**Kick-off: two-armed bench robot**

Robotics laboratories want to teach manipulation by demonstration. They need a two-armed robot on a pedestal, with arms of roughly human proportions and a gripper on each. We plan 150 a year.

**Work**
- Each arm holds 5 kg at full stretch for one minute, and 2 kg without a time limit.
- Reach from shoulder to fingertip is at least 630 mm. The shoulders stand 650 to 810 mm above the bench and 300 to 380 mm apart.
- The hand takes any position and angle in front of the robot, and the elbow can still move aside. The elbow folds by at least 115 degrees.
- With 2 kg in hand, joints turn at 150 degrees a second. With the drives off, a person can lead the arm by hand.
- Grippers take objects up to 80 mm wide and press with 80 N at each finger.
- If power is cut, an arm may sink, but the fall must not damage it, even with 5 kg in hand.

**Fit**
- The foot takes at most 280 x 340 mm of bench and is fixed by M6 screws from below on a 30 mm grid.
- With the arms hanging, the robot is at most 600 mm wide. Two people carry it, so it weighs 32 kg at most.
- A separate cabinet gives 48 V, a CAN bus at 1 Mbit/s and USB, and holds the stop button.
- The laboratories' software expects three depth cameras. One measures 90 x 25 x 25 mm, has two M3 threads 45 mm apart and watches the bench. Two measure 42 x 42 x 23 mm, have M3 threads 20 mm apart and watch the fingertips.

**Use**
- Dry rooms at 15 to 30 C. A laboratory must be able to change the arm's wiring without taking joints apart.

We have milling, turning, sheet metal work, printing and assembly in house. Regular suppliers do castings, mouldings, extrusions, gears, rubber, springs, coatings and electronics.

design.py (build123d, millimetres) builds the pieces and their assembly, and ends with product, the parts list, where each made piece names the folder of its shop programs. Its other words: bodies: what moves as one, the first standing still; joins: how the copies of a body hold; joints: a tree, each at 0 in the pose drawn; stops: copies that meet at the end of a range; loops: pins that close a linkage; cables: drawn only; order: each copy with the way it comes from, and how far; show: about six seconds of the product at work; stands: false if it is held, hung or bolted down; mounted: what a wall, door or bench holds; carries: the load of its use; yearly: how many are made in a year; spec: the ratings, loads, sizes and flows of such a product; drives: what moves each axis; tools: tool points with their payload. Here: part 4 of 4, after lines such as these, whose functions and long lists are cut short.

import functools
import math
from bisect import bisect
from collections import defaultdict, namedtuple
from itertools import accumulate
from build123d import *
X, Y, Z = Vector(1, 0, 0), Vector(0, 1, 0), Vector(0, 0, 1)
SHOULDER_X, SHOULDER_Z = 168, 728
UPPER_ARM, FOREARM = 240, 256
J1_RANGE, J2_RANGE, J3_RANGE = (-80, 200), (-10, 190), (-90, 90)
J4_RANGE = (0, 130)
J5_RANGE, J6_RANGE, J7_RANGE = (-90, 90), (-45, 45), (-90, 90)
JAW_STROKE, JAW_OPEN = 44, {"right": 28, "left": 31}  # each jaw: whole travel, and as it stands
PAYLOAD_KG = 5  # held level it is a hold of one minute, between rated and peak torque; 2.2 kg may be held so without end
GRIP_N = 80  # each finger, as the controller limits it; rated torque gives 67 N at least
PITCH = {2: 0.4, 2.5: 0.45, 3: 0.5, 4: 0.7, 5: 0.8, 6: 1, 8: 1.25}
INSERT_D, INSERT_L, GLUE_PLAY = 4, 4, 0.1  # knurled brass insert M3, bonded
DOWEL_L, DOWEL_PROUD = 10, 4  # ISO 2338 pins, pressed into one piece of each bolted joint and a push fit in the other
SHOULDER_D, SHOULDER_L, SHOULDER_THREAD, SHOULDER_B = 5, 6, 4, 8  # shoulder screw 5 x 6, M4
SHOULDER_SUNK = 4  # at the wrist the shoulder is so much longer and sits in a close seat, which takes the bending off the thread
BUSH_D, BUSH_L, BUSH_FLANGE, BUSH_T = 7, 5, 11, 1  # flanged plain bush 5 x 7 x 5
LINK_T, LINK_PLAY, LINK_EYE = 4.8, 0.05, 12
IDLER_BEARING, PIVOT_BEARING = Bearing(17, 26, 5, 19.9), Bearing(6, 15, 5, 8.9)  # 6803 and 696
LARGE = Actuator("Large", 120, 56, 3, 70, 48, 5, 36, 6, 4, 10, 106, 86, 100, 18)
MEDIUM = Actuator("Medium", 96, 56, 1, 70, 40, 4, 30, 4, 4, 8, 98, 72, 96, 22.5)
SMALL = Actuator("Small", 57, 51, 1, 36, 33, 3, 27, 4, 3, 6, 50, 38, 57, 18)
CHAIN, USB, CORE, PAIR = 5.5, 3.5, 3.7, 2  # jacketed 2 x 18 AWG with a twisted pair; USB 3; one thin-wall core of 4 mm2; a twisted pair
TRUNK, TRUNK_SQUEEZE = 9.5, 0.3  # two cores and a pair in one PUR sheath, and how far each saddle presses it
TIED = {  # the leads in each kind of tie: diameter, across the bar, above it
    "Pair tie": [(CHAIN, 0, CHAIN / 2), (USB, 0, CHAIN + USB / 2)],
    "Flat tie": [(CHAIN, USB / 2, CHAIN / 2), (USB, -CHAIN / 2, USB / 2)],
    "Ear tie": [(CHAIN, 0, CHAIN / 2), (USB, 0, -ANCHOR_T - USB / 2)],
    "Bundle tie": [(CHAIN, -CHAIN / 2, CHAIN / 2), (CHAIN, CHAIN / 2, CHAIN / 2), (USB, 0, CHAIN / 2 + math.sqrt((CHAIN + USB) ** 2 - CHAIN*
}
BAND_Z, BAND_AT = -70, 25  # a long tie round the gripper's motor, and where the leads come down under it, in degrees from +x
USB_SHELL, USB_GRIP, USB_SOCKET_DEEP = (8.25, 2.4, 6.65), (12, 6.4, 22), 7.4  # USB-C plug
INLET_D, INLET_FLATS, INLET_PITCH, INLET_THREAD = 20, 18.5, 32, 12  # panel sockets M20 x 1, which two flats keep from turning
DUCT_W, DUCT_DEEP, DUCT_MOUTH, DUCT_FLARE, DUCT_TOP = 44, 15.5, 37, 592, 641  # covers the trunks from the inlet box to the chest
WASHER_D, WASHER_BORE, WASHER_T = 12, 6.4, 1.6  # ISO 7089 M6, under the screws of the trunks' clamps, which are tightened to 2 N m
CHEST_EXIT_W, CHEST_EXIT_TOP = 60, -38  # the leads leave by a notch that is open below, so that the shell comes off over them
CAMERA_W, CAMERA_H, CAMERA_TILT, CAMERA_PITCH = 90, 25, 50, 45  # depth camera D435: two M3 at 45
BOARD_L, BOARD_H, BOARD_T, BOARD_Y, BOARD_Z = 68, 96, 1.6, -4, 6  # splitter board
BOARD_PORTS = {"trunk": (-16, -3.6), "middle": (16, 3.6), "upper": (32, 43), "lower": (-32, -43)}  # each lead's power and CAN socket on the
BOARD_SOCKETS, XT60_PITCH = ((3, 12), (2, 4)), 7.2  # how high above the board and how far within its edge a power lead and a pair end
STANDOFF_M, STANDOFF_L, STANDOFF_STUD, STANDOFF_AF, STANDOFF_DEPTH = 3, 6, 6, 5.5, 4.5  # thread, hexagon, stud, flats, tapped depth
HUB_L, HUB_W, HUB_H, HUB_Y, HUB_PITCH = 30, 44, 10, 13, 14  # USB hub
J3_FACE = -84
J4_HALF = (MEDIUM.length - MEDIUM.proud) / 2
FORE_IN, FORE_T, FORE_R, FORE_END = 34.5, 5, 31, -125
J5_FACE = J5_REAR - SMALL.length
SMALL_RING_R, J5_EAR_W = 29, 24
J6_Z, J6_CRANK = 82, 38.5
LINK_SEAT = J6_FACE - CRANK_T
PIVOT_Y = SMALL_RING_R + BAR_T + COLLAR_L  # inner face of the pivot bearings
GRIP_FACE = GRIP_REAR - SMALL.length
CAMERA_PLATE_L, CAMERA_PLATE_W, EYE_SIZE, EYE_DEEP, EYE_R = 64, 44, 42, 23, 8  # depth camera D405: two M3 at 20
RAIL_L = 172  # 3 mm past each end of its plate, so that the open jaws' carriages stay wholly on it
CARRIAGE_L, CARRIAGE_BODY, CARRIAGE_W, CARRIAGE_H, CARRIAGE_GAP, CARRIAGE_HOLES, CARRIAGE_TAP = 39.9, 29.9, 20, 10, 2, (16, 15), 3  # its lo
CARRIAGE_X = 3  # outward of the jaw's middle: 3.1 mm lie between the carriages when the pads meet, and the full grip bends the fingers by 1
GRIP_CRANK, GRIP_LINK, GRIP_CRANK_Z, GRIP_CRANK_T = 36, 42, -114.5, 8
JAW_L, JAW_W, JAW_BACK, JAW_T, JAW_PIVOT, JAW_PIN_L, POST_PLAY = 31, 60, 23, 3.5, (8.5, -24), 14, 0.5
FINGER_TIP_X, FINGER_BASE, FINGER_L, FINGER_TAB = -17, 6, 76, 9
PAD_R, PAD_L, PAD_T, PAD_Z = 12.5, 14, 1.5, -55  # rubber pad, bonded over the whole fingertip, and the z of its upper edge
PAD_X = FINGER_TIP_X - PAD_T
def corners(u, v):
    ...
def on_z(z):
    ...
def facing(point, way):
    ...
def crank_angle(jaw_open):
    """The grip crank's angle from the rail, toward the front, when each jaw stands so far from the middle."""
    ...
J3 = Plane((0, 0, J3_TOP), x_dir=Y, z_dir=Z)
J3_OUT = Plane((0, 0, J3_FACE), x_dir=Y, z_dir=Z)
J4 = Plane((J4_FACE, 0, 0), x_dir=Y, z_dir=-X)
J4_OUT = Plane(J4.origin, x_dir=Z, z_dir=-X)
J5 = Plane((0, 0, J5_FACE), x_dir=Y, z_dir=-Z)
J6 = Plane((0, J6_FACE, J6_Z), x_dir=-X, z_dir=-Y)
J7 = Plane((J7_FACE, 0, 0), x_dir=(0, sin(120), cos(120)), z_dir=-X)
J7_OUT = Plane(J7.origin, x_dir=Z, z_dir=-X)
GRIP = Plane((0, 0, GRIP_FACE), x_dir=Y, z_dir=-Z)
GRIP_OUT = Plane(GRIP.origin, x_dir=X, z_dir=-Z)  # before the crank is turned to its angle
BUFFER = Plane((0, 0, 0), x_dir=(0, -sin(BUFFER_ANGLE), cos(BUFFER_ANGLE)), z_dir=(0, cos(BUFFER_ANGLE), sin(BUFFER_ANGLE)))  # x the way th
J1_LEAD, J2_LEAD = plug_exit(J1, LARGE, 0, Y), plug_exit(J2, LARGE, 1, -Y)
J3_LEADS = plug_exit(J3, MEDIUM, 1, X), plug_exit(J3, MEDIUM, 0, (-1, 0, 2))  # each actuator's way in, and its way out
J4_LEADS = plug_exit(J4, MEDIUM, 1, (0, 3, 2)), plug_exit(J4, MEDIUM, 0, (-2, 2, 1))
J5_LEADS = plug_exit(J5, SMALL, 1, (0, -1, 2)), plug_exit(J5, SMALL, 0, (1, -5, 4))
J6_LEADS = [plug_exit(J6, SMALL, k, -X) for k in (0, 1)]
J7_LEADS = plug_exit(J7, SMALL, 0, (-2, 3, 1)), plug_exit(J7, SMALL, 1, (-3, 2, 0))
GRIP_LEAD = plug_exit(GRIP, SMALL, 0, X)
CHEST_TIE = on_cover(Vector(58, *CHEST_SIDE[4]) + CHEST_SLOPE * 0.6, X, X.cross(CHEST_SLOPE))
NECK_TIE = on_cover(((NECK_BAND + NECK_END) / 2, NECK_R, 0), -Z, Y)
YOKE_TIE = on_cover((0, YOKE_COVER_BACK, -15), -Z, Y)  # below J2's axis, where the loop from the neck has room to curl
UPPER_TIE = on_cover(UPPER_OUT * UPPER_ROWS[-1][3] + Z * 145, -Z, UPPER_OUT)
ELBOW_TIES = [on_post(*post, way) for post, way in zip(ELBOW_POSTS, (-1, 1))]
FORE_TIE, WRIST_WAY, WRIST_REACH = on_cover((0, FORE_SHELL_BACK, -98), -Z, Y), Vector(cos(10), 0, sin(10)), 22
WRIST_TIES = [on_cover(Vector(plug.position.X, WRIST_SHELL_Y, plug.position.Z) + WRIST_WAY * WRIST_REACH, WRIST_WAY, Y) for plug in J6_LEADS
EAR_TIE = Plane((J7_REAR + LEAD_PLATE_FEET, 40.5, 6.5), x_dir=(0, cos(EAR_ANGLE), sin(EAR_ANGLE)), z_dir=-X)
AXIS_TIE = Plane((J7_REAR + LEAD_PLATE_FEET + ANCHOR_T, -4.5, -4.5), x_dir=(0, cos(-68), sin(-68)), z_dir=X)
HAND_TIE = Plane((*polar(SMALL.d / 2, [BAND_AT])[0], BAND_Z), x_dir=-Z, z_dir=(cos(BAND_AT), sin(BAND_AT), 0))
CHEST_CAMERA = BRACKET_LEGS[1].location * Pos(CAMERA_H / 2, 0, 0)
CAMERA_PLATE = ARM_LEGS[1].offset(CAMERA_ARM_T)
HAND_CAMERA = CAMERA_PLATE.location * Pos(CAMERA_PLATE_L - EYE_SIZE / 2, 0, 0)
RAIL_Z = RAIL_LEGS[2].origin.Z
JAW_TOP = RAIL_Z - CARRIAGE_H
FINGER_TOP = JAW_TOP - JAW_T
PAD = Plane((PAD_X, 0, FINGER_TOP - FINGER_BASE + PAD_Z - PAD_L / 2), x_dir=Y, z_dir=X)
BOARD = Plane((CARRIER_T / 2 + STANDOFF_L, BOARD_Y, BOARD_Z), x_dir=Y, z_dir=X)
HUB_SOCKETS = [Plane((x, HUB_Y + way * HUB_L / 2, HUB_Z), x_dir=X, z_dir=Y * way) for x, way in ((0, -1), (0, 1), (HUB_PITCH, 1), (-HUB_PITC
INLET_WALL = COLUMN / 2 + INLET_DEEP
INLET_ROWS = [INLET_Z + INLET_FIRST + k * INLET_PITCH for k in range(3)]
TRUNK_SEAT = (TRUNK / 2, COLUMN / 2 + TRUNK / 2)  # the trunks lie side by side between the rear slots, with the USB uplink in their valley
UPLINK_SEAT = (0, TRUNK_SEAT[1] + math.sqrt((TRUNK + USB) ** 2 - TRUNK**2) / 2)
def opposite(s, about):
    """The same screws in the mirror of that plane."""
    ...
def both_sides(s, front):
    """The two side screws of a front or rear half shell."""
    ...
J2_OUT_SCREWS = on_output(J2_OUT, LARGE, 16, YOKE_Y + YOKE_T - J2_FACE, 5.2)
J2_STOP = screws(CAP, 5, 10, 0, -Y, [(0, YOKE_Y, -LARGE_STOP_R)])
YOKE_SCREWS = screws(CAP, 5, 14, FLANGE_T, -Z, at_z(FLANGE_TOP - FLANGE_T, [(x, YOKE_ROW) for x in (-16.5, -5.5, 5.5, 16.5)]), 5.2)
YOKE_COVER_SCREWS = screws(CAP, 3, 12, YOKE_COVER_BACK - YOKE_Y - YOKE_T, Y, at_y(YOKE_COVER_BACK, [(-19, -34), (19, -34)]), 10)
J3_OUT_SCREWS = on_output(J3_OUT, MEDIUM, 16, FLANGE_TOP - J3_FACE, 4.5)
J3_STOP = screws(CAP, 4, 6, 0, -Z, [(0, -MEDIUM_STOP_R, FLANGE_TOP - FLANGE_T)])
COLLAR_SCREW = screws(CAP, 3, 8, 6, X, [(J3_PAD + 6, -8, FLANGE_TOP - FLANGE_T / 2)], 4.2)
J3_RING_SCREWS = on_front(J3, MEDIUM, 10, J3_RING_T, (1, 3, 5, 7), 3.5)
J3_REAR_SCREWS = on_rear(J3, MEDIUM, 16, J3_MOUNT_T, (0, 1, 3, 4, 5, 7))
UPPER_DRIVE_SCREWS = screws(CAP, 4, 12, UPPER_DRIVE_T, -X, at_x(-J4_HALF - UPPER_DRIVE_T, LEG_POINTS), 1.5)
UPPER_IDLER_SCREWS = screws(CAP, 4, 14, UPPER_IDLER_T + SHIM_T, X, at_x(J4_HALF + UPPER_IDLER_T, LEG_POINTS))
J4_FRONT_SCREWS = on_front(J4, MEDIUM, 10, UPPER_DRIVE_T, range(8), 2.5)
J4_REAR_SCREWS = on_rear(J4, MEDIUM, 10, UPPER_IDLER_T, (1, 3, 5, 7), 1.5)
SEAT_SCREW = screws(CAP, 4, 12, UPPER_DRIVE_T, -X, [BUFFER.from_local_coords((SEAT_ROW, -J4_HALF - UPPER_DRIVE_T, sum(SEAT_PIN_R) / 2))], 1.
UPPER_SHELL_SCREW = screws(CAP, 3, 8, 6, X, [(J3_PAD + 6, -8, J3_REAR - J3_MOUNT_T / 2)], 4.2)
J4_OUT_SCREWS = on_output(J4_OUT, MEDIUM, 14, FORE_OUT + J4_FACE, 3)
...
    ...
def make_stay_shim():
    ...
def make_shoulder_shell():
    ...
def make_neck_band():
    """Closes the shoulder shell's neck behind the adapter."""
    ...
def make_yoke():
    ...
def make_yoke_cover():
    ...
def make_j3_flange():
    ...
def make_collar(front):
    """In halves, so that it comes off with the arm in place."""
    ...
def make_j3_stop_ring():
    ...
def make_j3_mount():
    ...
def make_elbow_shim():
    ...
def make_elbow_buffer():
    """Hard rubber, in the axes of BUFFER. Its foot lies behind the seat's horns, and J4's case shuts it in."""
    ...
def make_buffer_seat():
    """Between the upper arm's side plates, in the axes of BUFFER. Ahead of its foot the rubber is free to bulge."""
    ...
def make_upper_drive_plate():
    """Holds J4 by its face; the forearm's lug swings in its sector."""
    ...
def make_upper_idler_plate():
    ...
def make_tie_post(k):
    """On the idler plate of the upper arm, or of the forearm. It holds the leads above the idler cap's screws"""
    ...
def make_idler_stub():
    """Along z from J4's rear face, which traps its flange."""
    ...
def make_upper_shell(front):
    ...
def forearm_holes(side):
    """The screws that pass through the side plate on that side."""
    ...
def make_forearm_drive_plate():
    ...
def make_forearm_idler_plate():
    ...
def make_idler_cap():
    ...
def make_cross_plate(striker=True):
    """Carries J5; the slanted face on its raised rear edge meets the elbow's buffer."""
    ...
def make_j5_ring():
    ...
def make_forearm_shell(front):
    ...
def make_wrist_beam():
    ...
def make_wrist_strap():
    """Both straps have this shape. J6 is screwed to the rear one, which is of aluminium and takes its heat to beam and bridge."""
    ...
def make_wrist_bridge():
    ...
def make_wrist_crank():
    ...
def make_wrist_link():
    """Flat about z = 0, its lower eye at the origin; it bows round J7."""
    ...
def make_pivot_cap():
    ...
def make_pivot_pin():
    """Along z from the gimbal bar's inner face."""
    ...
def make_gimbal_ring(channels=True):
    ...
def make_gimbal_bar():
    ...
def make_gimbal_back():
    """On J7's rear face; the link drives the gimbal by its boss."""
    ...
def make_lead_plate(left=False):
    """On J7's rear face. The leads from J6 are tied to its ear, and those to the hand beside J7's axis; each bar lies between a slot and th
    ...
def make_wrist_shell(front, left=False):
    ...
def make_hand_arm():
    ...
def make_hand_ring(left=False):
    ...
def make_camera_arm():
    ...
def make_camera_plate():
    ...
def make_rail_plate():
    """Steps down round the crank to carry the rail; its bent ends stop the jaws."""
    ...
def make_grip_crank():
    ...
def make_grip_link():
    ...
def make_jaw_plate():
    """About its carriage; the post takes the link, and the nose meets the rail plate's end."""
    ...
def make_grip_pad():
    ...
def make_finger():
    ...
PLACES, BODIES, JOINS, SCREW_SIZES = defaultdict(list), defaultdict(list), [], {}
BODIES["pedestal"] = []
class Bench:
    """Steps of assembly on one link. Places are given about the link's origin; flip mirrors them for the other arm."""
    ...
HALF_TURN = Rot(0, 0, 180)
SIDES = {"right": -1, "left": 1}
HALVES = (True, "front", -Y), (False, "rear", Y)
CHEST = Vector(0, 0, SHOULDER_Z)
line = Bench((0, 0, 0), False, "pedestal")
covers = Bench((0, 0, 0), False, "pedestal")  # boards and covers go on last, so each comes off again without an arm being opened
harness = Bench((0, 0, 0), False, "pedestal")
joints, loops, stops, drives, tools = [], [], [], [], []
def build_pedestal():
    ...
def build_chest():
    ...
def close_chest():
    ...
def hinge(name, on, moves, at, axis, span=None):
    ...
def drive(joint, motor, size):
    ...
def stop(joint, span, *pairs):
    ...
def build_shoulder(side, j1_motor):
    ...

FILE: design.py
def build_upper_arm(side, shoulder, cradle):
    """Upper arm, yoke and forearm are alike on both arms."""
    elbow = shoulder.origin - Z * UPPER_ARM
    upper = Bench(elbow, False, f"{side} upper arm")
    j3_motor = upper.actuator(MEDIUM, J3, Plane(J3.origin, x_dir=J3_OUT.x_dir, z_dir=Z), f"{side} yoke")
    j3_ring = upper.put("J3 stop ring", Z)
    upper.screw(J3_RING_SCREWS)
    upper.pins(LEG_PINS, upper.put("J3 mount", -Z))
    upper.screw(J3_REAR_SCREWS)
    unit = upper.aside()
    j4_motor = unit.actuator(MEDIUM, J4, J4_OUT, f"{side} forearm")
    plate = unit.put("Upper drive plate", -X)
    unit.screw(J4_FRONT_SCREWS)
    seat = unit.aside()
    holder = seat.put("Buffer seat", at=BUFFER)
    for pins in SEAT_PINS:
        seat.pins(pins, holder)
    buffer = seat.each("Elbow buffer", [BUFFER], -BUFFER.z_dir, 20, holder, "glue")[0]
    unit.mount(seat, f"{side} buffer", X, 60)
    unit.screw(SEAT_SCREW)
    upper.mount(unit, f"{side} J4 unit", path=[X * -(DOWEL_PROUD + 2), Z * -45])
    upper.screw(UPPER_DRIVE_SCREWS)
    upper.put("Elbow shim", X)
    idler = upper.aside()
    idler_plate = idler.put("Upper idler plate")
    stub = idler.each("Idler stub", [facing((J4_HALF, 0, 0), X)], -X, 12, idler_plate)[0]
    upper.mount(idler, f"{side} idler plate", X)
    upper.screw(J4_REAR_SCREWS, UPPER_IDLER_SCREWS)
    upper.wired().plug(MEDIUM, J3, j3_motor[0])
    upper.wired().plug(MEDIUM, J4, j4_motor[0])
    upper.wired().tie("Flat tie", upper.last().put("Upper tie post", X, 10), ELBOW_TIES[0])
    upper.last().screw(POST_SCREWS[0])
    on_top = upper.on(f"{side} yoke", shoulder.origin)
    yoke = on_top.aside()
    yoke.pins(YOKE_PINS, yoke.put("Yoke"))
    yoke.put("J3 flange", -Z)
    j3_stop = yoke.screw(J3_STOP)[0]
    yoke.screw(YOKE_SCREWS)
    on_top.mount(yoke, f"{side} yoke", Z, 20)
    on_top.screw(J3_OUT_SCREWS)
    j2_stop = on_top.screw(J2_STOP)[0]
    fitted = shoulder.on(f"{side} yoke", flip=False)
    fitted.mount(upper, f"{side} upper arm", path=[Y * 8, Z * -120])
    fitted.screw(J2_OUT_SCREWS)
    closing = fitted.last()
    fitted.wired().tie("Pair tie", closing.put("Yoke cover", Y), YOKE_TIE)
    closing.screw(YOKE_COVER_SCREWS, black=True)
    for front, word, way in HALVES:
        closing.put(f"{word.capitalize()} collar", way, 60)
        closing.screw(*both_sides(COLLAR_SCREW, front), black=True)
    stop(f"{side} J2", J2_RANGE, (j2_stop, cradle))
    hinge(f"{side} J3", yoke.body, upper.body, shoulder.origin + Z * J3_FACE, Z * SIDES[side], J3_RANGE)
    drive(f"{side} J3", j3_motor, MEDIUM)
    stop(f"{side} J3", J3_RANGE, (j3_stop, j3_ring))
    hinge(f"{side} J4", upper.body, f"{side} forearm", elbow, -X, J4_RANGE)
    drive(f"{side} J4", j4_motor, MEDIUM)
    return line.on(upper.body, elbow), (buffer, plate), stub

def build_forearm(side, upper, j4_ends, stub):
    fore = upper.on(f"{side} forearm")
    unit = fore.aside()
    motor = unit.actuator(SMALL, J5, J5, f"{side} wrist")
    cross_plate = unit.put("Cross plate", Z)
    unit.screw(J5_REAR_SCREWS)
    unit.put("J5 ring", -Z)
    unit.screw(J5_FRONT_SCREWS)
    j5_stops = unit.screw(J5_STOPS)
    drive_plate = unit.put("Forearm drive plate", -X)
    unit.screw(*forearm_holes(-1)[:2])
    fore.mount(unit, f"{side} forearm", path=[X * -9.5, Z * -90])
    fore.screw(J4_OUT_SCREWS)
    idler = fore.aside()
    plate = idler.put("Forearm idler plate")
    seat = facing((FORE_IN, 0, 0), X)
    outer, inner = idler.unit([("Idler bearing outer ring", seat, None), ("Idler bearing inner ring", seat, upper.body)], X, 8)
    JOINS.extend([[outer, plate, "press"], [inner, stub, "glue"]])
    idler.put("Idler cap", X)
    idler.screw(IDLER_CAP_SCREWS)
    fore.mount(idler, f"{side} forearm idler", X)
    fore.screw(*forearm_holes(1)[:2])
    for front, word, way in HALVES:
        pair = both_sides(FORE_SHELL_SCREW, front)
        cover = fore.aside()
        shell = cover.put(f"Forearm {word} shell")
        for s in pair:
            cover.each("Insert", [facing(s.seats[0] - s.out * FORE_T, s.out)], s.out, 6, shell, "glue")
        fore.last().mount(cover, f"{side} forearm {word} shell", way, 40)
        fore.last().screw(*pair)
        upper_shell = upper.last().put(f"Upper {word} shell", way, 60)
        upper.last().screw(*both_sides(UPPER_SHELL_SCREW, front), black=True)
    upper.wired().tie("Pair tie", upper_shell, UPPER_TIE)
    fore.wired().plug(SMALL, J5, motor[0])
    fore.wired().tie("Flat tie", fore.last().put("Forearm tie post", X, 10), ELBOW_TIES[1])
    fore.last().screw(POST_SCREWS[1])
    fore.wired().tie("Pair tie", shell, FORE_TIE)
    stop(f"{side} J4", J4_RANGE, *zip((cross_plate, drive_plate), j4_ends))
    hinge(f"{side} J5", fore.body, f"{side} wrist", fore.origin + Z * J5_FACE, Z * SIDES[side], J5_RANGE)
    drive(f"{side} J5", motor, SMALL)
    return j5_stops


def build_strap(wrist, piece, gimbal, turn):
    """A strap with its cap and pivot bearing."""
    strap = wrist.aside()
    out = Plane(turn * facing((0, 0, 0), -Y)).z_dir
    cap = strap.put("Pivot cap", at=turn, even="x")
    seat = turn * facing((0, -PIVOT_Y, 0), -Y)
    outer, inner = strap.unit([("Pivot bearing outer ring", seat, None), ("Pivot bearing inner ring", seat, gimbal)], -out, 8)
    JOINS.append([outer, cap, "press"])
    strap.put(piece, -out, 10, turn, "x")
    strap.screw(PIVOT_CAP_SCREWS, at=turn)
    return strap, inner


def build_link(bench, piece, at, moves_with, seats):
    """A link with its bushes; seats: where each flange lies on it, and which way it faces."""
    link = bench.aside(moves_with)
    name = link.put(piece, at=at, even="z")
    for point, way in seats:
        link.each("Link bush", [facing(point, way)], way, 6, name)
    return link


def build_wrist(side, j5_stops):
    wrist = line.on(f"{side} wrist", (SIDES[side] * SHOULDER_X, 0, SHOULDER_Z - UPPER_ARM - FOREARM), side == "left")
    gimbal_body, crank_body, link_body = f"{side} gimbal", f"{side} wrist crank", f"{side} wrist link"
    beam = wrist.put("Wrist beam", -Z, 20, even="x")
    wrist.screw(J5_OUT_SCREWS)
    unit = wrist.aside()
    j6_motor = unit.actuator(SMALL, J6, J6, crank_body)
    j6_stops = unit.screw(J6_STOPS)
    crank = unit.put("Wrist crank", -Y, moves_with=crank_body, even="z", about=Z * J6_Z)
    unit.on(crank_body).screw(J6_OUT_SCREWS)
    strap, rear_ring = build_strap(wrist, "Rear strap", gimbal_body, HALF_TURN)
    unit.mount(strap, f"{side} rear strap", Y)  # on heat paste
    unit.screw(J6_REAR_SCREWS)
    unit.put("Wrist bridge", -Y, even="x")
    unit.screw(BRIDGE_SCREWS, UPPER_BRIDGE_SCREWS, at=HALF_TURN)
    wrist.mount(unit, f"{side} J6 unit", Y, 80)
    wrist.screw(BEAM_SCREWS, at=HALF_TURN)
    gimbal = wrist.aside(gimbal_body)
    j7_motor = gimbal.actuator(SMALL, J7, J7_OUT, f"{side} hand")
    gimbal.put("Gimbal ring", -X)
    gimbal.screw(J7_FRONT_SCREWS)
    j7_stops = gimbal.screw(J7_STOPS)
    gimbal.put("Gimbal back", X, even="z")
    gimbal.screw(J7_REAR_SCREWS)
    lead_plate = gimbal.put(f"{side.capitalize()} lead plate", X, even="x")
    gimbal.screw(LEAD_PLATE_SCREWS)
    pins = []
    for turn, way in ((Rot(180, 0, 0), Y), (Location(), -Y)):
        bar = gimbal.aside()
        holder = bar.put("Gimbal bar", at=turn, even="z")
        pins += bar.each("Pivot pin", [facing(way * SMALL_RING_R, way)], way, 8, holder)
        gimbal.mount(bar, f"{side} gimbal bar {len(pins)}", way, 10)
        gimbal.screw(BAR_SCREWS, at=turn)
    wrist.mount(gimbal, f"{side} gimbal", -Y, 80)
    strap, front_ring = build_strap(wrist, "Wrist strap", gimbal_body, Location())
    wrist.mount(strap, f"{side} front strap", -Y, 15)
    wrist.screw(BEAM_SCREWS, BRIDGE_SCREWS, UPPER_BRIDGE_SCREWS)
    JOINS.extend([ring, pin, "press"] for ring, pin in zip((rear_ring, front_ring), pins))
    face = LINK_SEAT - LINK_PLAY - BUSH_T
    link = build_link(wrist, "Wrist link", Plane((J6_CRANK, face - LINK_T / 2, 0), x_dir=X, z_dir=-Y), link_body, [((J6_CRANK, face, z), Y) for z in (0, J6_Z)])
    wrist.mount(link, f"{side} wrist link", X, 30)
    wrist.pivot("Long shoulder screw", CRANK_PIN.seats[0], -Y, crank_body)
    wrist.pivot("Long shoulder screw", GIMBAL_PIN.seats[0], -Y, gimbal_body)
    closing = wrist.last()
    for front, word, way in HALVES:
        shell = closing.put(f"{side.capitalize()} wrist {word} shell", way, 45, even="x")
        closing.screw(WRIST_SHELL_SCREWS if front else opposite(WRIST_SHELL_SCREWS, Plane.XZ), black=True)
    wrist.wired().plug(SMALL, J6, j6_motor[0])
    wrist.wired().tie("Pair tie", shell, *WRIST_TIES)
    gimbal.wired().plug(SMALL, J7, j7_motor[0])
    gimbal.wired().tie("Ear tie", lead_plate, EAR_TIE)
    gimbal.wired().tie("Pair tie", lead_plate, AXIS_TIE)
    outward = Y * -SIDES[side]
    stop(f"{side} J5", J5_RANGE[::SIDES[side]], *[(name, beam) for name in j5_stops])
    hinge(f"{side} J6", wrist.body, gimbal_body, wrist.origin, outward, J6_RANGE)
    hinge(f"{side} J6 crank", wrist.body, crank_body, wrist.point((0, 0, J6_Z)), outward)
    hinge(f"{side} J6 link", crank_body, link_body, wrist.point(CRANK_PIN.seats[0]), outward)
    loops.append({"between": [link_body, gimbal_body], "at": list(wrist.point(GIMBAL_PIN.seats[0])), "axis": list(Y)})
    drive(f"{side} J6", j6_motor, SMALL)
    stop(f"{side} J6", J6_RANGE, *[(name, crank) for name in j6_stops])
    hinge(f"{side} J7", gimbal_body, f"{side} hand", wrist.origin, -X, J7_RANGE)
    drive(f"{side} J7", j7_motor, SMALL)
    return wrist, j7_stops


def build_hand(side, wrist, j7_stops):
    """Only the ring and the arm are handed; the gripper is alike on both arms."""
    hand = wrist.on(f"{side} hand")
    arm = hand.put("Hand arm", -X, 20)
    hand.screw(J7_OUT_SCREWS)
    unit, crank_body = Bench(hand.origin, False, hand.body), f"{side} grip crank"
    opening, span = JAW_OPEN[side], GRIP_RANGE[side]
    turned = Rot(0, 0, -crank_angle(opening))
    motor = unit.actuator(SMALL, GRIP, turned * GRIP_OUT.location, crank_body)
    handed = unit.on(flip=hand.flip)
    ring = handed.put(f"{side.capitalize()} hand ring", Z, even="x")
    handed.screw(GRIP_REAR_SCREWS)
    handed.pins(HAND_PINS, ring)
    hand.wired().plug(SMALL, GRIP, motor[0], ("Plug", "Terminator plug"))
    hand.wired().tie("Motor tie", motor[0], on_z(BAND_Z), even="z")
    rail_plate = unit.put("Rail plate", -Z)
    unit.screw(RAIL_PLATE_SCREWS)
    crank = unit.on(crank_body)
    crank.put("Grip crank", -Z, 30, turned)
    crank.screw(GRIP_OUT_SCREWS, at=turned)
    jaws = [(f"{side} jaw {k + 1}", turn, turn * Pos(opening - PAD_X, 0, 0)) for k, turn in enumerate((Location(), HALF_TURN))]
    upside_down = Pos(0, 0, RAIL_Z) * Rot(180, 0, 0)
    carriages = unit.unit([("Rail", upside_down, None), *[("Carriage", at * Pos(CARRIAGE_X, 0, 0) * upside_down, jaw) for jaw, turn, at in jaws]], -Z, 20)[1:]
    unit.screw(RAIL_SCREWS)
    unit.steps[-1]["aside"] = {name: [way * opening, 0, 0] for name, way in zip(carriages, (-1, 1))}  # slid to the middle
    for k, (jaw_body, turn, at) in enumerate(jaws):
        link_body = f"{side} grip link {k + 1}"
        top = GRIP_CRANK_Z - LINK_PLAY - BUSH_T
        pin, post = (turn * turned * Pos(GRIP_CRANK, 0, top)).position, (at * Pos(*JAW_PIVOT, top)).position
        link = build_link(unit, "Grip link", Plane(pin - Z * LINK_T / 2, x_dir=post - pin, z_dir=Z), link_body, [(pin, Z), (post - Z * LINK_T, -Z)])
        unit.mount(link, link_body, -Z, 20)
        unit.pivot("Shoulder screw", GRIP_PINS.seats[0], -Z, crank_body, turn * turned)
        jaw = unit.on(jaw_body)
        slider = jaw.aside()
        plate = slider.put("Jaw plate", at=at)
        slider.each("Jaw pin", [at * Pos(*JAW_PIVOT, FINGER_TOP)], Z, JAW_PIN_L, plate)
        jaw.mount(slider, jaw_body, -Z, 20)
        jaw.screw(JAW_SCREWS, at=at)
        tip = jaw.aside()
        finger = tip.put("Finger", at=at)
        tip.each("Grip pad", [at * PAD.location], -Plane(turn).x_dir, 5, finger, "glue")
        jaw.mount(tip, f"{side} finger {k + 1}", -Z, 20)
        jaw.screw(FINGER_SCREWS, at=at, black=True)
        along = Plane(turn).x_dir
        joints.append({"name": jaw_body, "type": "slide", "on": hand.body, "moves": jaw_body, "at": list(hand.origin + (at * Pos(0, 0, JAW_TOP)).position), "axis": list(along), "range": [-opening, JAW_STROKE - opening]})
        hinge(link_body, crank_body, link_body, hand.origin + pin, Z)
        loops.append({"between": [link_body, jaw_body], "at": list(hand.origin + post), "axis": list(Z)})
        stops.append({"joint": f"{side} gripper", "at": span[1], "between": [plate, rail_plate]})
    stops.append({"joint": f"{side} gripper", "at": span[0], "between": [f"Grip pad-{len(PLACES['Grip pad']) - k}" for k in (1, 0)]})
    camera = unit.aside()
    camera.put("Camera plate")
    camera.put("Hand camera", -CAMERA_PLATE.z_dir, 10, HAND_CAMERA)
    camera.screw(HAND_CAMERA_SCREWS)
    camera.put("Camera arm", -CAMERA_PLATE.z_dir, 10)
    camera.screw(CAMERA_PLATE_SCREWS)
    unit.mount(camera, f"{side} hand camera", -Y, 30)
    unit.screw(TAB_SCREWS)
    hand.mount(unit, f"{side} gripper", path=[X * (DOWEL_PROUD + 1), Z * -30])
    hand.screw(HAND_SCREWS)
    stop(f"{side} J7", J7_RANGE, *[(name, arm) for name in j7_stops])
    hinge(f"{side} gripper", hand.body, crank_body, hand.origin + Z * GRIP_FACE, Z, span)
    drive(f"{side} gripper", motor, SMALL)
    tools.append({"on": rail_plate, "at": list(hand.origin + Z * (FINGER_TOP - FINGER_L + 12)), "payload_kg": PAYLOAD_KG})


GRIP_RANGE = {side: [crank_angle(opening) - crank_angle(end) for end in (0, JAW_STROKE)] for side, opening in JAW_OPEN.items()}
build_pedestal()
j1_motors = build_chest()
close_chest()
for arm_side in SIDES:
    upper_arm = build_upper_arm(arm_side, *build_shoulder(arm_side, j1_motors[arm_side]))
    build_hand(arm_side, *build_wrist(arm_side, build_forearm(arm_side, *upper_arm)))
line.steps.extend(covers.steps + harness.steps)


def copies(name, piece):
    return [Compound(piece.wrapped.Moved(at.wrapped)) for at in PLACES[name]]


def screw_copies(name):
    return copies(name, make_screw(*SCREW_SIZES[name]))


if __name__ == "__main__":
    assembly = Compound(children=[
        *copies("Base plate", make_base_plate()),  # Base plate
        *copies("Column", make_column()),  # Column
        *copies("Slot nut", make_slot_nut()),  # Slot nut
        *copies("Washer", make_tube(WASHER_D, WASHER_BORE, 0, WASHER_T)),  # Washer
        *copies("Foot bracket", make_foot_bracket()),  # Foot bracket
        *copies("Brace", make_brace()),  # Brace
        *copies("Brace heel", make_brace_heel()),  # Brace heel
        *copies("Brace head", make_brace_head()),  # Brace head
        *copies("Inlet box", make_inlet_box()),  # Inlet box
        *copies("Arm inlet", make_inlet_socket()),  # Arm inlet
        *copies("Inlet nut", make_inlet_nut()),  # Inlet nut
        *copies("USB inlet", make_inlet_socket()),  # USB inlet
        *copies("Trunk cover", make_trunk_cover()),  # Trunk cover
        *copies("Column cap", make_column_cap()),  # Column cap
        *copies("USB hub", make_hub()),  # USB hub
        *copies("USB plug", make_usb_plug()),  # USB plug
        *copies("Carrier guide", make_carrier_guide()),  # Carrier guide
        *copies("Camera bracket", make_camera_bracket()),  # Camera bracket
        *copies("Chest camera", make_chest_camera()),  # Chest camera
        *copies("Chest camera glass", make_camera_glass()),  # Chest camera glass
        *copies("Large actuator case", make_case(LARGE)),  # Large actuator case
        *copies("Large actuator output", make_output(LARGE)),  # Large actuator output
        *copies("Blank plug", make_plug()),  # Blank plug
        *copies("Plug", make_plug()),  # Plug
        *copies("Mount plate", make_mount_plate()),  # Mount plate
        *copies("J1 stop ring", make_j1_stop_ring()),  # J1 stop ring
        *copies("Tie plate", make_tie_plate()),  # Tie plate
        *copies("Board carrier", make_board_carrier()),  # Board carrier
        *copies("Standoff", make_standoff()),  # Standoff
        *copies("Splitter board", make_splitter_board()),  # Splitter board
        *copies("Chest front shell", make_chest_shell(front=True)),  # Chest front shell
        *copies("Insert", make_tube(INSERT_D, 3, -INSERT_L, 0)),  # Insert
        *copies("Chest rear shell", make_chest_shell(front=False)),  # Chest rear shell
        *copies("Adapter", make_adapter()),  # Adapter
        *copies("Cradle", make_cradle()),  # Cradle
        *copies("Cradle stay", make_cradle_stay()),  # Cradle stay
        *copies("Stay shim", make_stay_shim()),  # Stay shim
        *copies("Shoulder shell", make_shoulder_shell()),  # Shoulder shell
        *copies("Neck band", make_neck_band()),  # Neck band
        *copies("Medium actuator case", make_case(MEDIUM)),  # Medium actuator case
        *copies("Medium actuator output", make_output(MEDIUM)),  # Medium actuator output
        *copies("J3 stop ring", make_j3_stop_ring()),  # J3 stop ring
        *copies("J3 mount", make_j3_mount()),  # J3 mount
        *copies("Upper drive plate", make_upper_drive_plate()),  # Upper drive plate
        *copies("Upper idler plate", make_upper_idler_plate()),  # Upper idler plate
        *copies("Elbow shim", make_elbow_shim()),  # Elbow shim
        *copies("Elbow buffer", make_elbow_buffer()),  # Elbow buffer
        *copies("Buffer seat", make_buffer_seat()),  # Buffer seat
        *copies("Idler stub", make_idler_stub()),  # Idler stub
        *copies("J3 flange", make_j3_flange()),  # J3 flange
        *copies("Yoke", make_yoke()),  # Yoke
        *copies("Yoke cover", make_yoke_cover()),  # Yoke cover
        *copies("Front collar", make_collar(front=True)),  # Front collar
        *copies("Rear collar", make_collar(front=False)),  # Rear collar
        *copies("Small actuator case", make_case(SMALL)),  # Small actuator case
        *copies("Small actuator output", make_output(SMALL)),  # Small actuator output
        *copies("Cross plate", make_cross_plate()),  # Cross plate
        *copies("J5 ring", make_j5_ring()),  # J5 ring
        *copies("Forearm drive plate", make_forearm_drive_plate()),  # Forearm drive plate
        *copies("Forearm idler plate", make_forearm_idler_plate()),  # Forearm idler plate
        *copies("Idler bearing outer ring", make_outer_ring(IDLER_BEARING)),  # Idler bearing outer ring
        *copies("Idler bearing inner ring", make_inner_ring(IDLER_BEARING)),  # Idler bearing inner ring
        *copies("Idler cap", make_idler_cap()),  # Idler cap
        *copies("Forearm front shell", make_forearm_shell(front=True)),  # Forearm front shell
        *copies("Upper front shell", make_upper_shell(front=True)),  # Upper front shell
        *copies("Forearm rear shell", make_forearm_shell(front=False)),  # Forearm rear shell
        *copies("Upper rear shell", make_upper_shell(front=False)),  # Upper rear shell
        *copies("Wrist beam", make_wrist_beam()),  # Wrist beam
        *copies("Wrist crank", make_wrist_crank()),  # Wrist crank
        *copies("Pivot cap", make_pivot_cap()),  # Pivot cap
        *copies("Pivot bearing outer ring", make_outer_ring(PIVOT_BEARING)),  # Pivot bearing outer ring
        *copies("Pivot bearing inner ring", make_inner_ring(PIVOT_BEARING)),  # Pivot bearing inner ring
        *copies("Wrist strap", make_wrist_strap()),  # Wrist strap
        *copies("Rear strap", make_wrist_strap()),  # Rear strap
        *copies("Wrist bridge", make_wrist_bridge()),  # Wrist bridge
        *copies("Gimbal ring", make_gimbal_ring()),  # Gimbal ring
        *copies("Gimbal back", make_gimbal_back()),  # Gimbal back
        *copies("Gimbal bar", make_gimbal_bar()),  # Gimbal bar
        *copies("Pivot pin", make_pivot_pin()),  # Pivot pin
        *copies("Wrist link", make_wrist_link()),  # Wrist link
        *copies("Link bush", make_bush()),  # Link bush
        *copies("Shoulder screw", make_shoulder_screw(SHOULDER_L)),  # Shoulder screw
        *copies("Long shoulder screw", make_shoulder_screw(SHOULDER_L + SHOULDER_SUNK)),  # Long shoulder screw
        *copies("Right lead plate", make_lead_plate()),  # Right lead plate
        *copies("Left lead plate", make_lead_plate(left=True)),  # Left lead plate
        *copies("Upper tie post", make_tie_post(0)),  # Upper tie post
        *copies("Forearm tie post", make_tie_post(1)),  # Forearm tie post
        *copies("Right wrist front shell", make_wrist_shell(front=True)),  # Right wrist front shell
        *copies("Right wrist rear shell", make_wrist_shell(front=False)),  # Right wrist rear shell
        *copies("Hand arm", make_hand_arm()),  # Hand arm
        *copies("Terminator plug", make_plug()),  # Terminator plug
        *copies("Right hand ring", make_hand_ring()),  # Right hand ring
        *copies("Rail plate", make_rail_plate()),  # Rail plate
        *copies("Grip crank", make_grip_crank()),  # Grip crank
        *copies("Rail", make_rail()),  # Rail
        *copies("Carriage", make_carriage()),  # Carriage
        *copies("Grip link", make_grip_link()),  # Grip link
        *copies("Jaw plate", make_jaw_plate()),  # Jaw plate
        *copies("Jaw pin", make_pin(SHOULDER_D, JAW_PIN_L)),  # Jaw pin
        *copies("Finger", make_finger()),  # Finger
        *copies("Grip pad", make_grip_pad()),  # Grip pad
        *copies("Camera plate", make_camera_plate()),  # Camera plate
        *copies("Hand camera", make_hand_camera()),  # Hand camera
        *copies("Camera arm", make_camera_arm()),  # Camera arm
        *copies("Left wrist front shell", make_wrist_shell(front=True, left=True)),  # Left wrist front shell
        *copies("Left wrist rear shell", make_wrist_shell(front=False, left=True)),  # Left wrist rear shell
        *copies("Left hand ring", make_hand_ring(left=True)),  # Left hand ring
        *copies("Dowel 3x10", make_pin(3, DOWEL_L)),  # Dowel 3x10
        *copies("Dowel 4x10", make_pin(4, DOWEL_L)),  # Dowel 4x10
        *copies("Flat tie", make_tie("Flat tie")),  # Flat tie
        *copies("Ear tie", make_tie("Ear tie")),  # Ear tie
        *copies("Motor tie", make_band()),  # Motor tie
        *copies("Pair tie", make_tie("Pair tie")),  # Pair tie
        *copies("Bundle tie", make_tie("Bundle tie")),  # Bundle tie
        *screw_copies("Button screw M3x5"),  # Button screw M3x5
        *screw_copies("Button screw M3x8"),  # Button screw M3x8
        *screw_copies("Button screw M6x10"),  # Button screw M6x10
        *screw_copies("Cap screw M2.5x4"),  # Cap screw M2.5x4
        *screw_copies("Cap screw M3x5"),  # Cap screw M3x5
        *screw_copies("Cap screw M3x6"),  # Cap screw M3x6
        *screw_copies("Cap screw M3x8"),  # Cap screw M3x8
        *screw_copies("Cap screw M3x10"),  # Cap screw M3x10
        *screw_copies("Cap screw M3x12"),  # Cap screw M3x12
        *screw_copies("Cap screw M3x16"),  # Cap screw M3x16
        *screw_copies("Cap screw M3x25"),  # Cap screw M3x25
        *screw_copies("Cap screw M4x6"),  # Cap screw M4x6
        *screw_copies("Cap screw M4x10"),  # Cap screw M4x10
        *screw_copies("Cap screw M4x12"),  # Cap screw M4x12
        *screw_copies("Cap screw M4x14"),  # Cap screw M4x14
        *screw_copies("Cap screw M4x16"),  # Cap screw M4x16
        *screw_copies("Cap screw M5x8"),  # Cap screw M5x8
        *screw_copies("Cap screw M5x10"),  # Cap screw M5x10
        *screw_copies("Cap screw M5x14"),  # Cap screw M5x14
        *screw_copies("Cap screw M5x16"),  # Cap screw M5x16
        *screw_copies("Cap screw M6x12"),  # Cap screw M6x12
        *screw_copies("Cap screw M6x16"),  # Cap screw M6x16
        *screw_copies("Cap screw M6x20"),  # Cap screw M6x20
        *screw_copies("Cap screw M6x25"),  # Cap screw M6x25
        *screw_copies("Cap screw M8x25"),  # Cap screw M8x25
        *screw_copies("Countersunk screw M3x6"),  # Countersunk screw M3x6
        *screw_copies("Countersunk screw M3x8"),  # Countersunk screw M3x8
        *screw_copies("Countersunk screw M3x10"),  # Countersunk screw M3x10
        *screw_copies("Countersunk screw M3x12"),  # Countersunk screw M3x12
        *screw_copies("Countersunk screw M4x10"),  # Countersunk screw M4x10
        *screw_copies("Countersunk screw M4x12"),  # Countersunk screw M4x12
        *screw_copies("Countersunk screw M4x16"),  # Countersunk screw M4x16
        *screw_copies("Countersunk screw M8x30"),  # Countersunk screw M8x30
        *screw_copies("Shell screw M2.5x4"),  # Shell screw M2.5x4
        *screw_copies("Shell screw M2.5x10"),  # Shell screw M2.5x10
        *screw_copies("Shell screw M3x8"),  # Shell screw M3x8
        *screw_copies("Shell screw M3x10"),  # Shell screw M3x10
        *screw_copies("Shell screw M3x12"),  # Shell screw M3x12
    ])

# ---- The product ----
ALUMINIUM, HARD_ALUMINIUM, PROFILE, SHEET, STAINLESS = "aluminium 6061-T6", "aluminium 7075-T6", "aluminium 6063-T6", "aluminium 5052-H32", "stainless steel 304"
BRIGHT, BLACK, MATT_BLACK, BLACK_ANODISED = "aluminium", "black plastic", "#222223 paint", "black anodised"
MADE = {
    (ALUMINIUM, BRIGHT): ["Column cap", "Mount plate", "J1 stop ring", "Adapter", "Cradle", "Yoke", "J3 flange", "J3 stop ring", "J3 mount", "Upper drive plate", "Upper idler plate", "Buffer seat", "Forearm drive plate", "Forearm idler plate", "Cross plate", "J5 ring", "Wrist beam", "Wrist bridge", "Pivot cap", "Right hand ring", "Left hand ring"],
    (HARD_ALUMINIUM, BRIGHT): ["Rear strap", "Wrist crank", "Wrist link", "Gimbal ring", "Gimbal back", "Gimbal bar", "Hand arm", "Grip crank", "Grip link", "Jaw plate"],
    (SHEET, BRIGHT): ["Tie plate", "Board carrier", "Cradle stay", "Camera bracket", "Camera arm", "Camera plate"],
    (SHEET, BLACK_ANODISED): ["Brace head", "Brace heel"],
    (PROFILE, BRIGHT): ["Foot bracket"],
    (PROFILE, BLACK_ANODISED): ["Column", "Brace"],
    (STAINLESS, "stainless steel"): ["Base plate", "Idler cap", "Wrist strap", "Rail plate", "Stay shim", "Elbow shim"],
    ("stainless steel 303", "stainless steel"): ["Idler stub", "Pivot pin"],
    ("resin", MATT_BLACK): ["Inlet box", "Chest front shell", "Chest rear shell", "Shoulder shell", "Yoke cover", "Front collar", "Rear collar", "Upper front shell", "Upper rear shell", "Forearm front shell", "Forearm rear shell"],
    ("PA12", MATT_BLACK): ["Trunk cover", "Neck band", "Right wrist front shell", "Right wrist rear shell", "Left wrist front shell", "Left wrist rear shell"],
    ("PA12", BLACK): ["Finger", "Right lead plate", "Left lead plate", "Upper tie post", "Forearm tie post", "Carrier guide"],
    ("rubber NR", "black rubber"): ["Grip pad"],
    ("rubber NBR", "black rubber"): ["Elbow buffer"],
    ("FR4", "green"): ["Splitter board"],
}


def thread(d, start, end, male=False, pitch=None):
    return {"male": male, "d": d, "pitch": pitch or PITCH[d], "from": list(start), "to": list(end)}


def bought(name, material, finish, grams, threads=()):
    return {"bought": name, "material": material, "finish": finish, "grams": grams, **({"threads": list(threads)} if threads else {})}


pieces = {name: {"folder": name.lower().replace(" ", "_"), "material": material, "finish": finish} for (material, finish), names in MADE.items() for name in names}
# Cap screws are class 12.9 and the others 10.9. All go in with medium threadlocker, except those in or on printed pieces.
pieces |= {name: {"bought": f"{kind} M{d}x{length}", "finish": "blackened steel" if name.startswith("Shell") else "zinc steel"} for name, (kind, d, length) in SCREW_SIZES.items()}
for size, sold_as, case_grams, output_grams in (
    (LARGE, "quasi-direct-drive actuator 120 x 56, 48 V, 9:1 planetary, 40 N m rated, 120 N m peak, with two encoders and a CAN driver that shorts the windings when the 48 V fails", 1250, 170),
    (MEDIUM, "quasi-direct-drive actuator 106 x 56, 48 V, 9:1 planetary, 20 N m rated, 60 N m peak, with two encoders and a CAN driver that shorts the windings when the 48 V fails", 770, 110),
    (SMALL, "quasi-direct-drive actuator 57 x 51, 48 V, 10:1 planetary, 5 N m rated, 14 N m peak, with two encoders and a CAN driver that shorts the windings when the 48 V fails", 270, 40),
):
    pieces[f"{size.name} actuator case"] = bought(sold_as, "aluminium", "#262628 paint", case_grams, [thread(size.m, *ends) for ends in case_threads(size)])
    pieces[f"{size.name} actuator output"] = bought(sold_as, "steel", "steel", output_grams, [thread(size.out_m, *ends) for ends in output_threads(size)])
RAIL_NAME, CAMERA_NAME = f"profile rail miniature 9, {RAIL_L} long, with two long carriages, 2.55 kN", "depth camera D435, USB 3, 5 V 3.5 W"
INLET_MALE = [thread(INLET_D, (0, 0, 0), (0, 0, -INLET_THREAD), True, 1)]
pieces |= {
    "Plug": bought("XT30 (2+2) plug, potted straight or angled on its lead, 15 A, 30 A peak", "PA6", BLACK, 2),
    "Blank plug": bought("XT30 (2+2) blanking plug", "PA6", BLACK, 1),
    "Terminator plug": bought("XT30 (2+2) plug with 120 ohm CAN terminator", "PA6", BLACK, 2),
    "Arm inlet": bought("round panel socket M20 with two flats, 2 x 35 A (60 A peak) and 2 signal pins, keyed", "brass", "nickel", 22, INLET_MALE),
    "USB inlet": bought("round panel socket M20 with two flats, USB 3", "brass", "nickel", 20, INLET_MALE),
    "Inlet nut": bought("panel nut M20 x 1", "brass", "nickel", 5, [thread(INLET_D, (0, 0, 0), (0, 0, 4), False, 1)]),
    "USB hub": bought("USB 3 hub module, three ports, 5 V 3 A", "ABS", "dark grey plastic", 14),
    "USB plug": bought("USB-C plug, moulded on its lead", "PVC", BLACK, 3),
    "Chest camera": bought(CAMERA_NAME, "aluminium", "#3a3a3c paint", 67, [thread(3, (0, v, 0), (0, v, -4)) for v in (-CAMERA_PITCH / 2, CAMERA_PITCH / 2)]),
    "Chest camera glass": bought(CAMERA_NAME, "glass", "#d8d8d8 plastic", 5),
    "Hand camera": bought("depth camera D405, USB 3, 5 V 1.6 W", "aluminium", "#262628 paint", 60, [thread(3, (0, v, 0), (0, v, -4)) for v in (-10, 10)]),
    "Rail": bought(RAIL_NAME, "bearing steel", "ground steel", 65),

    "Carriage": bought(RAIL_NAME, "bearing steel", "ground steel", 26, [thread(JAW_SCREWS.d, (u, v, CARRIAGE_H), (u, v, CARRIAGE_H - CARRIAGE_TAP)) for u, v in corners(CARRIAGE_HOLES[0] / 2, CARRIAGE_HOLES[1] / 2)]),
    "Idler bearing outer ring": {"bought": "BEARING 6803"},
    "Idler bearing inner ring": {"bought": "BEARING 6803"},
    "Pivot bearing outer ring": {"bought": "BEARING 696"},
    "Pivot bearing inner ring": {"bought": "BEARING 696"},
    "Jaw pin": {"bought": f"ISO2338 {SHOULDER_D}x{JAW_PIN_L}"},
    "Shoulder screw": bought("shoulder screw 5 x 6, M4, 12.9", "alloy steel 12.9", "steel", 3.4, [thread(SHOULDER_THREAD, (0, 0, 0), (0, 0, -SHOULDER_B), True)]),
    "Long shoulder screw": bought("shoulder screw 5 x 10, M4, 12.9", "alloy steel 12.9", "steel", 4, [thread(SHOULDER_THREAD, (0, 0, 0), (0, 0, -SHOULDER_B), True)]),
    **{f"Dowel {d}x{DOWEL_L}": {"bought": f"ISO2338 {d}x{DOWEL_L}"} for d in (3, 4)},
    **{name: bought("cable tie 2.5 x 100, heat-stabilised, tail cut off", "PA6", BLACK, 0.2) for name in TIED},
    "Motor tie": bought("cable tie 2.5 x 250, heat-stabilised, tail cut off", "PA6", BLACK, 0.6),
    "Link bush": bought("flanged plain bush 5 x 7 x 5, flange 11, plastic", "filled pa6 with solid lubricant", "dark grey plastic", 0.22),
    "Slot nut": bought("T-slot nut for 30 series profile, slot 8, M6, slide-in", "mild steel", "zinc steel", 9, [thread(6, (0, 0, 1), (0, 0, -5.6))]),
    "Standoff": bought("male-female hexagon standoff M3 x 6 + 6, 5.5 across flats, brass", "brass", "brass", 1.41, [thread(3, (0, 0, -0.75), (0, 0, -STANDOFF_STUD), True), thread(3, (0, 0, STANDOFF_L), (0, 0, STANDOFF_L - STANDOFF_DEPTH))]),
    "Washer": {"bought": "ISO7089 M6", "finish": "zinc steel"},
    "Insert": {"bought": "INSERT M3x4"},  # resin does not melt, so its knurl is bedded in epoxy
}

# Electrics. The supply (48 V, 2 x 25 A, 60 A for 5 s, with its brake resistor), its contactor, the latching stop button that drops the contactor
# and so cuts all drives, the CAN adapter and the computer stand in a cabinet of their own; the robot's cables end at the inlet box.
#   48 V rail, one for each arm: time-lag fuse of 35 A in the cabinet -> arm inlet (35 A, 60 A peak) -> sheathed trunk (2 x 4 mm2) -> splitter board (XT60)
#     -> three outlets (XT30), each behind a time-lag fuse of 15 A: one feed to J1, one to J2, and one through J3, J4, J5, J6 and J7 to the gripper.
#   Each actuator holds its own driver, two encoders and a thermistor, and has no brake; when the 48 V fails, the driver shorts the windings. Its two sockets are wired in parallel.
#     At rated torque and 180 degrees a second, the controller's limit under load, a large one draws 5 A, a medium one 2.8 A and a small one 0.9 A:
#     5, 5 and 9.2 A in the three feeds. At peak torque, with its copper loss, one drive draws 29, 17 or 5.4 A; the controller slows the drives
#     so that no feed passes 30 A and no arm 60 A. The feeds (2 x 18 AWG) and their plugs bear 15 A, and 30 A for those moments.
#   CAN, one bus for each arm, 1 Mbit/s, addresses 1 to 8: a twisted pair in the trunk and in each feed, joined by the board's four JST GH sockets.
#     J1 and J2 are stubs, with a blank plug in the second socket; 120 ohm stand in the cabinet and at the gripper.
#   5 V rail, 3 A, from the computer: USB inlet -> uplink -> hub -> chest camera (0.7 A) and hand cameras (0.3 A each).
# Heat. 2.2 kg held level lose 73 W in J2 and 27 W in J6. Their vents and the aluminium they are screwed to take off about 1.1 and 0.45 W/K, so that
#   their cases settle near 96 and 90 C in a room at 30 C. The wrist's shells and the neck band, which hold leads, are PA12; the shoulder shell, behind its air gap, reaches 79 C
#   and bears 100; the leads' jackets bear 105. J1, J3 and J5 are bolted to the column and to bare side plates, and stay near 70 C or under.
#   5 kg held level (116 W in J6) add about 35 K in a minute, which is that hold's limit.
#   When a thermistor nears its limit the controller lowers the arm under power; it does not let go.
# A lead that crosses a joint is tied on both sides of it, so no plug is bent or pulled, and is just long enough for the joint's whole range
cables = []


def lead(d, *runs):
    """A cable along a line of points, each corner rounded as widely as its neighbours allow. Each run is a link and the points that go with it."""
    links, points = zip(*[(link.body, link.point(p)) for link, run in runs for p in run])
    spans = [b - a for a, b in zip(points, points[1:])]
    turns = [0, *(math.tan(math.radians(a.get_angle(b)) / 2) for a, b in zip(spans, spans[1:])), 0]
    fits = [span.length / max(a + b, 0.01) for span, a, b in zip(spans, turns, turns[1:])]
    setbacks = [0, *(turn * min(a, b) for turn, a, b in zip(turns[1:], fits, fits[1:])), 0]
    stations = []
    for k, span in enumerate(spans):
        way = span.normalized()
        start, end = points[k] + way * setbacks[k], points[k + 1] - way * setbacks[k + 1]
        for link, at in ((links[k], start), (links[k + 1], end)):
            if not stations or (at - Vector(stations[-1][1])).length > 0.5:
                stations.append([link, list(at), list(way)])
    cables.append({"d": d, "finish": "black rubber", "through": stations})


def out_of(plug, reach):
    return [plug.position, plug.position + plug.direction * reach]


def into(plug, reach):
    return out_of(plug, reach)[::-1]


def tied(top, seat, before, after):
    """A straight way through a tie, in one of its seats; with negative lengths it runs against the tie's x."""
    return [top.from_local_coords((along, *seat[1:])) for along in (-before, 0, after)]


def board_ports(side):
    """Where the power cores and the pair of each lead end: the trunk, then the outlets from below."""
    turn, y = 1 if side == "left" else -1, BOARD_Y + BOARD_L / 2
    trunk, *outlets = ([Vector(BOARD.origin.X + BOARD_T + high, y - deep, BOARD_Z + turn * v) for (high, deep), v in zip(BOARD_SOCKETS, port)] for port in BOARD_PORTS.values())
    return trunk, *sorted(outlets, key=lambda port: port[0].Z)


def wire_trunk(side, row):
    """Sheathed from inside the inlet box to inside the chest, and clamped three times on the way. Only its ends are stripped."""
    floor, chest = line.on(flip=side == "right"), line.on(origin=CHEST, flip=side == "right")
    (power, can), *outlets = board_ports(side)
    foot, tip = Vector(*TRUNK_SEAT, row + 22), Vector(HUB_PITCH / 2, 56, CHEST_EXIT_TOP)
    lead(TRUNK, (floor, [foot, (*TRUNK_SEAT, DUCT_FLARE + 18)]), (chest, [(tip.X, tip.Y, -82), tip]))
    cores, pair = [Y * way * CORE / 2 for way in (-1, 1)], X * 2.2  # their places in the sheath
    for d, start in ((CORE, foot + cores[0]), (CORE, foot + cores[1]), (PAIR, foot + pair)):
        level = row + start.Y - foot.Y
        lead(d, (floor, [(start.X, INLET_WALL - INLET_THREAD, level), (start.X, start.Y, level), start]))
    for core, end in zip(cores, (power - Z * XT60_PITCH / 2, power + Z * XT60_PITCH / 2)):
        lead(CORE, (chest, [tip + core, tip + core + Z * 7, (9, 48 + core.Y, end.Z - 13), end + Y * 16, end]))
    lead(PAIR, (chest, [tip - pair, tip - pair + Z * 7, (4, 47, can.Z - 18), can + Y * 3, can]))
    for power, can in outlets:  # each feed's pair leaves the jacket behind its plug
        lead(PAIR, (chest, [power + Y * 20, can + Y * 10, can]))


def wire_arm(side):
    left, shoulder_at = side == "left", Vector(SIDES[side] * SHOULDER_X, 0, SHOULDER_Z)
    elbow_at, wrist_at = shoulder_at - Z * UPPER_ARM, shoulder_at - Z * (UPPER_ARM + FOREARM)
    chest, shoulder = line.on(origin=CHEST, flip=not left), line.on(f"{side} shoulder", shoulder_at, left)
    yoke = line.on(f"{side} yoke", shoulder_at, left)
    upper, fore = (line.on(f"{side} {name}", elbow_at, False) for name in ("upper arm", "forearm"))
    cuff = fore.on(flip=left)  # below its tie, the forearm's leads are handed as the wrist is
    wrist, gimbal, hand = (line.on(f"{side} {name}", wrist_at, left) for name in ("wrist", "gimbal", "hand"))
    low, middle, high = (ports[0] for ports in board_ports(side)[1:])
    (first, second, third), (power, data), (flat_power, flat_data), (ear_power, ear_data) = (TIED[f"{kind} tie"] for kind in ("Bundle", "Pair", "Flat", "Ear"))
    # The feeds to J1, J2 and J3
    lead(CHAIN, (chest, [low, low + Y * 35, (30, 58, 5), *into(J1_LEAD, 20)]))
    lead(CHAIN, (chest, [middle, middle + Y * 40, (5, 66, -45), *tied(CHEST_TIE, first, 28, 55), (120, 135, -14), (100, 120, 55)]),
         (shoulder, [*tied(NECK_TIE, first, 50, 18), (57, 52, -25), (65, 15, -10), (62, -32, 5), (50, -30, 30), (30, -30, 45), *into(J2_LEAD, 10)]))
    lead(CHAIN, (chest, [high, high + Y * 51, (16, 64, -51), *tied(CHEST_TIE, second, 25, 60), (125, 135, -15), (112, 120, 55)]),
         (shoulder, [*tied(NECK_TIE, second, 45, 21), (42, 102, -27)]),
         (yoke, [(16, 100, 8), *tied(YOKE_TIE, power, 26, 37), (5, 130, -12), (-1, 122, -83)]),
         (upper, [*tied(UPPER_TIE, power, 34, 17), *into(J3_LEADS[0], 9)]))
    # From each actuator to the next: down the upper arm, across the elbow's axis, in a flat curl on the covers at J5 and J7, and in a bow behind J6
    lead(CHAIN, (upper, [*out_of(J3_LEADS[1], 14), *into(J4_LEADS[0], 12)]))
    lead(CHAIN, (upper, [*out_of(J4_LEADS[1], 5), (46, 39, 52), *tied(ELBOW_TIES[0], flat_power, 5, 11), (49, -13, -2)]),
         (fore, [*tied(ELBOW_TIES[1], flat_power, 11, 15), (37, 37, -61), *into(J5_LEADS[0], 15)]))
    lead(CHAIN, (fore, [J5_LEADS[1].position]), (cuff, tied(FORE_TIE, power, 18, 14)),
         (wrist, [(46, 34, 122), (47, 46, 89), *tied(WRIST_TIES[0], power, -7, -WRIST_REACH), J6_LEADS[0].position]))
    lead(CHAIN, (wrist, [J6_LEADS[1].position, *tied(WRIST_TIES[1], power, WRIST_REACH, 32), (78, 104, 62)]),
         (gimbal, [*tied(EAR_TIE, ear_power, -13, -3), J7_LEADS[0].position]))
    lead(CHAIN, (gimbal, [*out_of(J7_LEADS[1], 13), (42, 28, 18), (42, 4, 19), *tied(AXIS_TIE, power, 11, 13)]),
         (hand, [(42, 37, -23), (29, 25, -47), *tied(HAND_TIE, power, 10, 11), (16, 35, -92), *into(GRIP_LEAD, 20)]))
    # From the hand camera up to the hub, beside the chain
    camera, hub = Plane(HAND_CAMERA * Pos(4 - EYE_SIZE / 2, 0, -9) * HALF_TURN), HUB_SOCKETS[2].offset(USB_GRIP[2])
    lead(USB, (hand, [camera.origin, camera.origin + camera.x_dir * 15, (26, -20, -77), (33, 3, -81), *tied(HAND_TIE, data, -9, -10), (34, 27, -47), (47, 37, -23)]),
         (gimbal, [*tied(AXIS_TIE, data, -13, -16), (48, 8, 10), (49, 28, 0), *tied(EAR_TIE, ear_data, 6, 16)]),
         (wrist, [(84, 116, 63), *tied(WRIST_TIES[1], data, -30, -1), (-25, 54, 70), (-25, 54, 98), *tied(WRIST_TIES[0], data, 2, 8), (47, 51, 89), (49, 39, 121)]),
         (cuff, tied(FORE_TIE, data, -13, -6)),
         (fore, [(35, 36, -69), *tied(ELBOW_TIES[1], flat_data, -17, -9)]),
         (upper, [(48, -19, -2), *tied(ELBOW_TIES[0], flat_data, -8, -14), (32, 47, 70), (7, 62, 95), *tied(UPPER_TIE, data, -32, -26)]),
         (yoke, [(-1, 126, -87), (1, 134, -14), *tied(YOKE_TIE, data, -24, -23), (14, 106, 2)]),
         (shoulder, [(47, 104, -31), *tied(NECK_TIE, third, -19, -41)]),
         (chest, [(107, 125, 60), (120, 140, -20), *tied(CHEST_TIE, third, -55, -30), hub.origin + Y * 19, hub.origin]))


def wire_hub():
    chest, socket = line.on(origin=CHEST), Plane(CHEST_CAMERA * Pos(-1, CAMERA_W / 2 + 3, -1))
    front, rear = (plane.offset(USB_GRIP[2]).origin for plane in HUB_SOCKETS[:2])
    lead(USB, (chest, [socket.origin, socket.origin + socket.z_dir * 15, (20, -50, -35), (0, -50, -35), front - Y * 12, front]))
    lead(USB, (chest, [rear, rear + Y * 13, (0, 57, -87)]),
         (line, [(*UPLINK_SEAT, DUCT_FLARE + 17), *[(*UPLINK_SEAT, INLET_ROWS[-1] + z) for z in (18, 0)], (0, INLET_WALL - INLET_THREAD, INLET_ROWS[-1])]))


wire_hub()
for arm_side, inlet_row in zip(SIDES, INLET_ROWS):
    wire_trunk(arm_side, inlet_row)
    wire_arm(arm_side)


def both(jaws=None, **moves):
    """The same move for each arm; jaws: how far each stands from the middle."""
    grip = {f"{side} gripper": crank_angle(JAW_OPEN[side]) - crank_angle(jaws[side]) for side in SIDES if jaws}
    return {f"{side} {joint}": value for side in SIDES for joint, value in moves.items()} | grip


WIDE, SHUT = dict.fromkeys(SIDES, JAW_STROKE), dict.fromkeys(SIDES, 0)


product = {
    "name": "Dual-arm robot",
    "yearly": 150,
    "pieces": pieces,
    "bodies": dict(BODIES),
    "joins": JOINS,
    "joints": joints,
    "stops": stops,
    "loops": loops,
    "drives": drives,
    "tools": tools,
    "cables": cables,
    "order": line.steps,
    "stands": False,
    "mounted": ["Base plate-1"],  # clamped to the bench, or screwed from below into its grid
    "carries": [{"on": [f"Finger-{k}", f"Finger-{k + 1}"], "newtons": round(9.81 * PAYLOAD_KG)} for k in (1, 3)],
    "show": [
        {"move": both(J1=25, J2=15, J4=70, J7=-25, jaws=WIDE), "seconds": 1.3},
        {"move": both(J2=5, J3=12, J6=-15, jaws=SHUT), "seconds": 0.8},
        {"move": both(J1=70, J4=95, J5=75, J6=30, J7=35), "seconds": 1.3},
        {"move": both(J1=20, J2=85, J3=-55, J4=60, J5=-45, J6=-25, J7=0, jaws=WIDE), "seconds": 1.5},
        {"move": both(J1=0, J2=0, J3=0, J4=0, J5=0, J6=0, jaws=JAW_OPEN), "seconds": 1.4},
    ],
    "spec": {
        "grams": 26500,
        "volts": 48,
        "loads": [{"on": "Finger-1", "newtons": GRIP_N, "way": list(X), "at": list(Plane(PLACES["Grip pad"][0]).origin + X * PAD_T)}],
    },
}
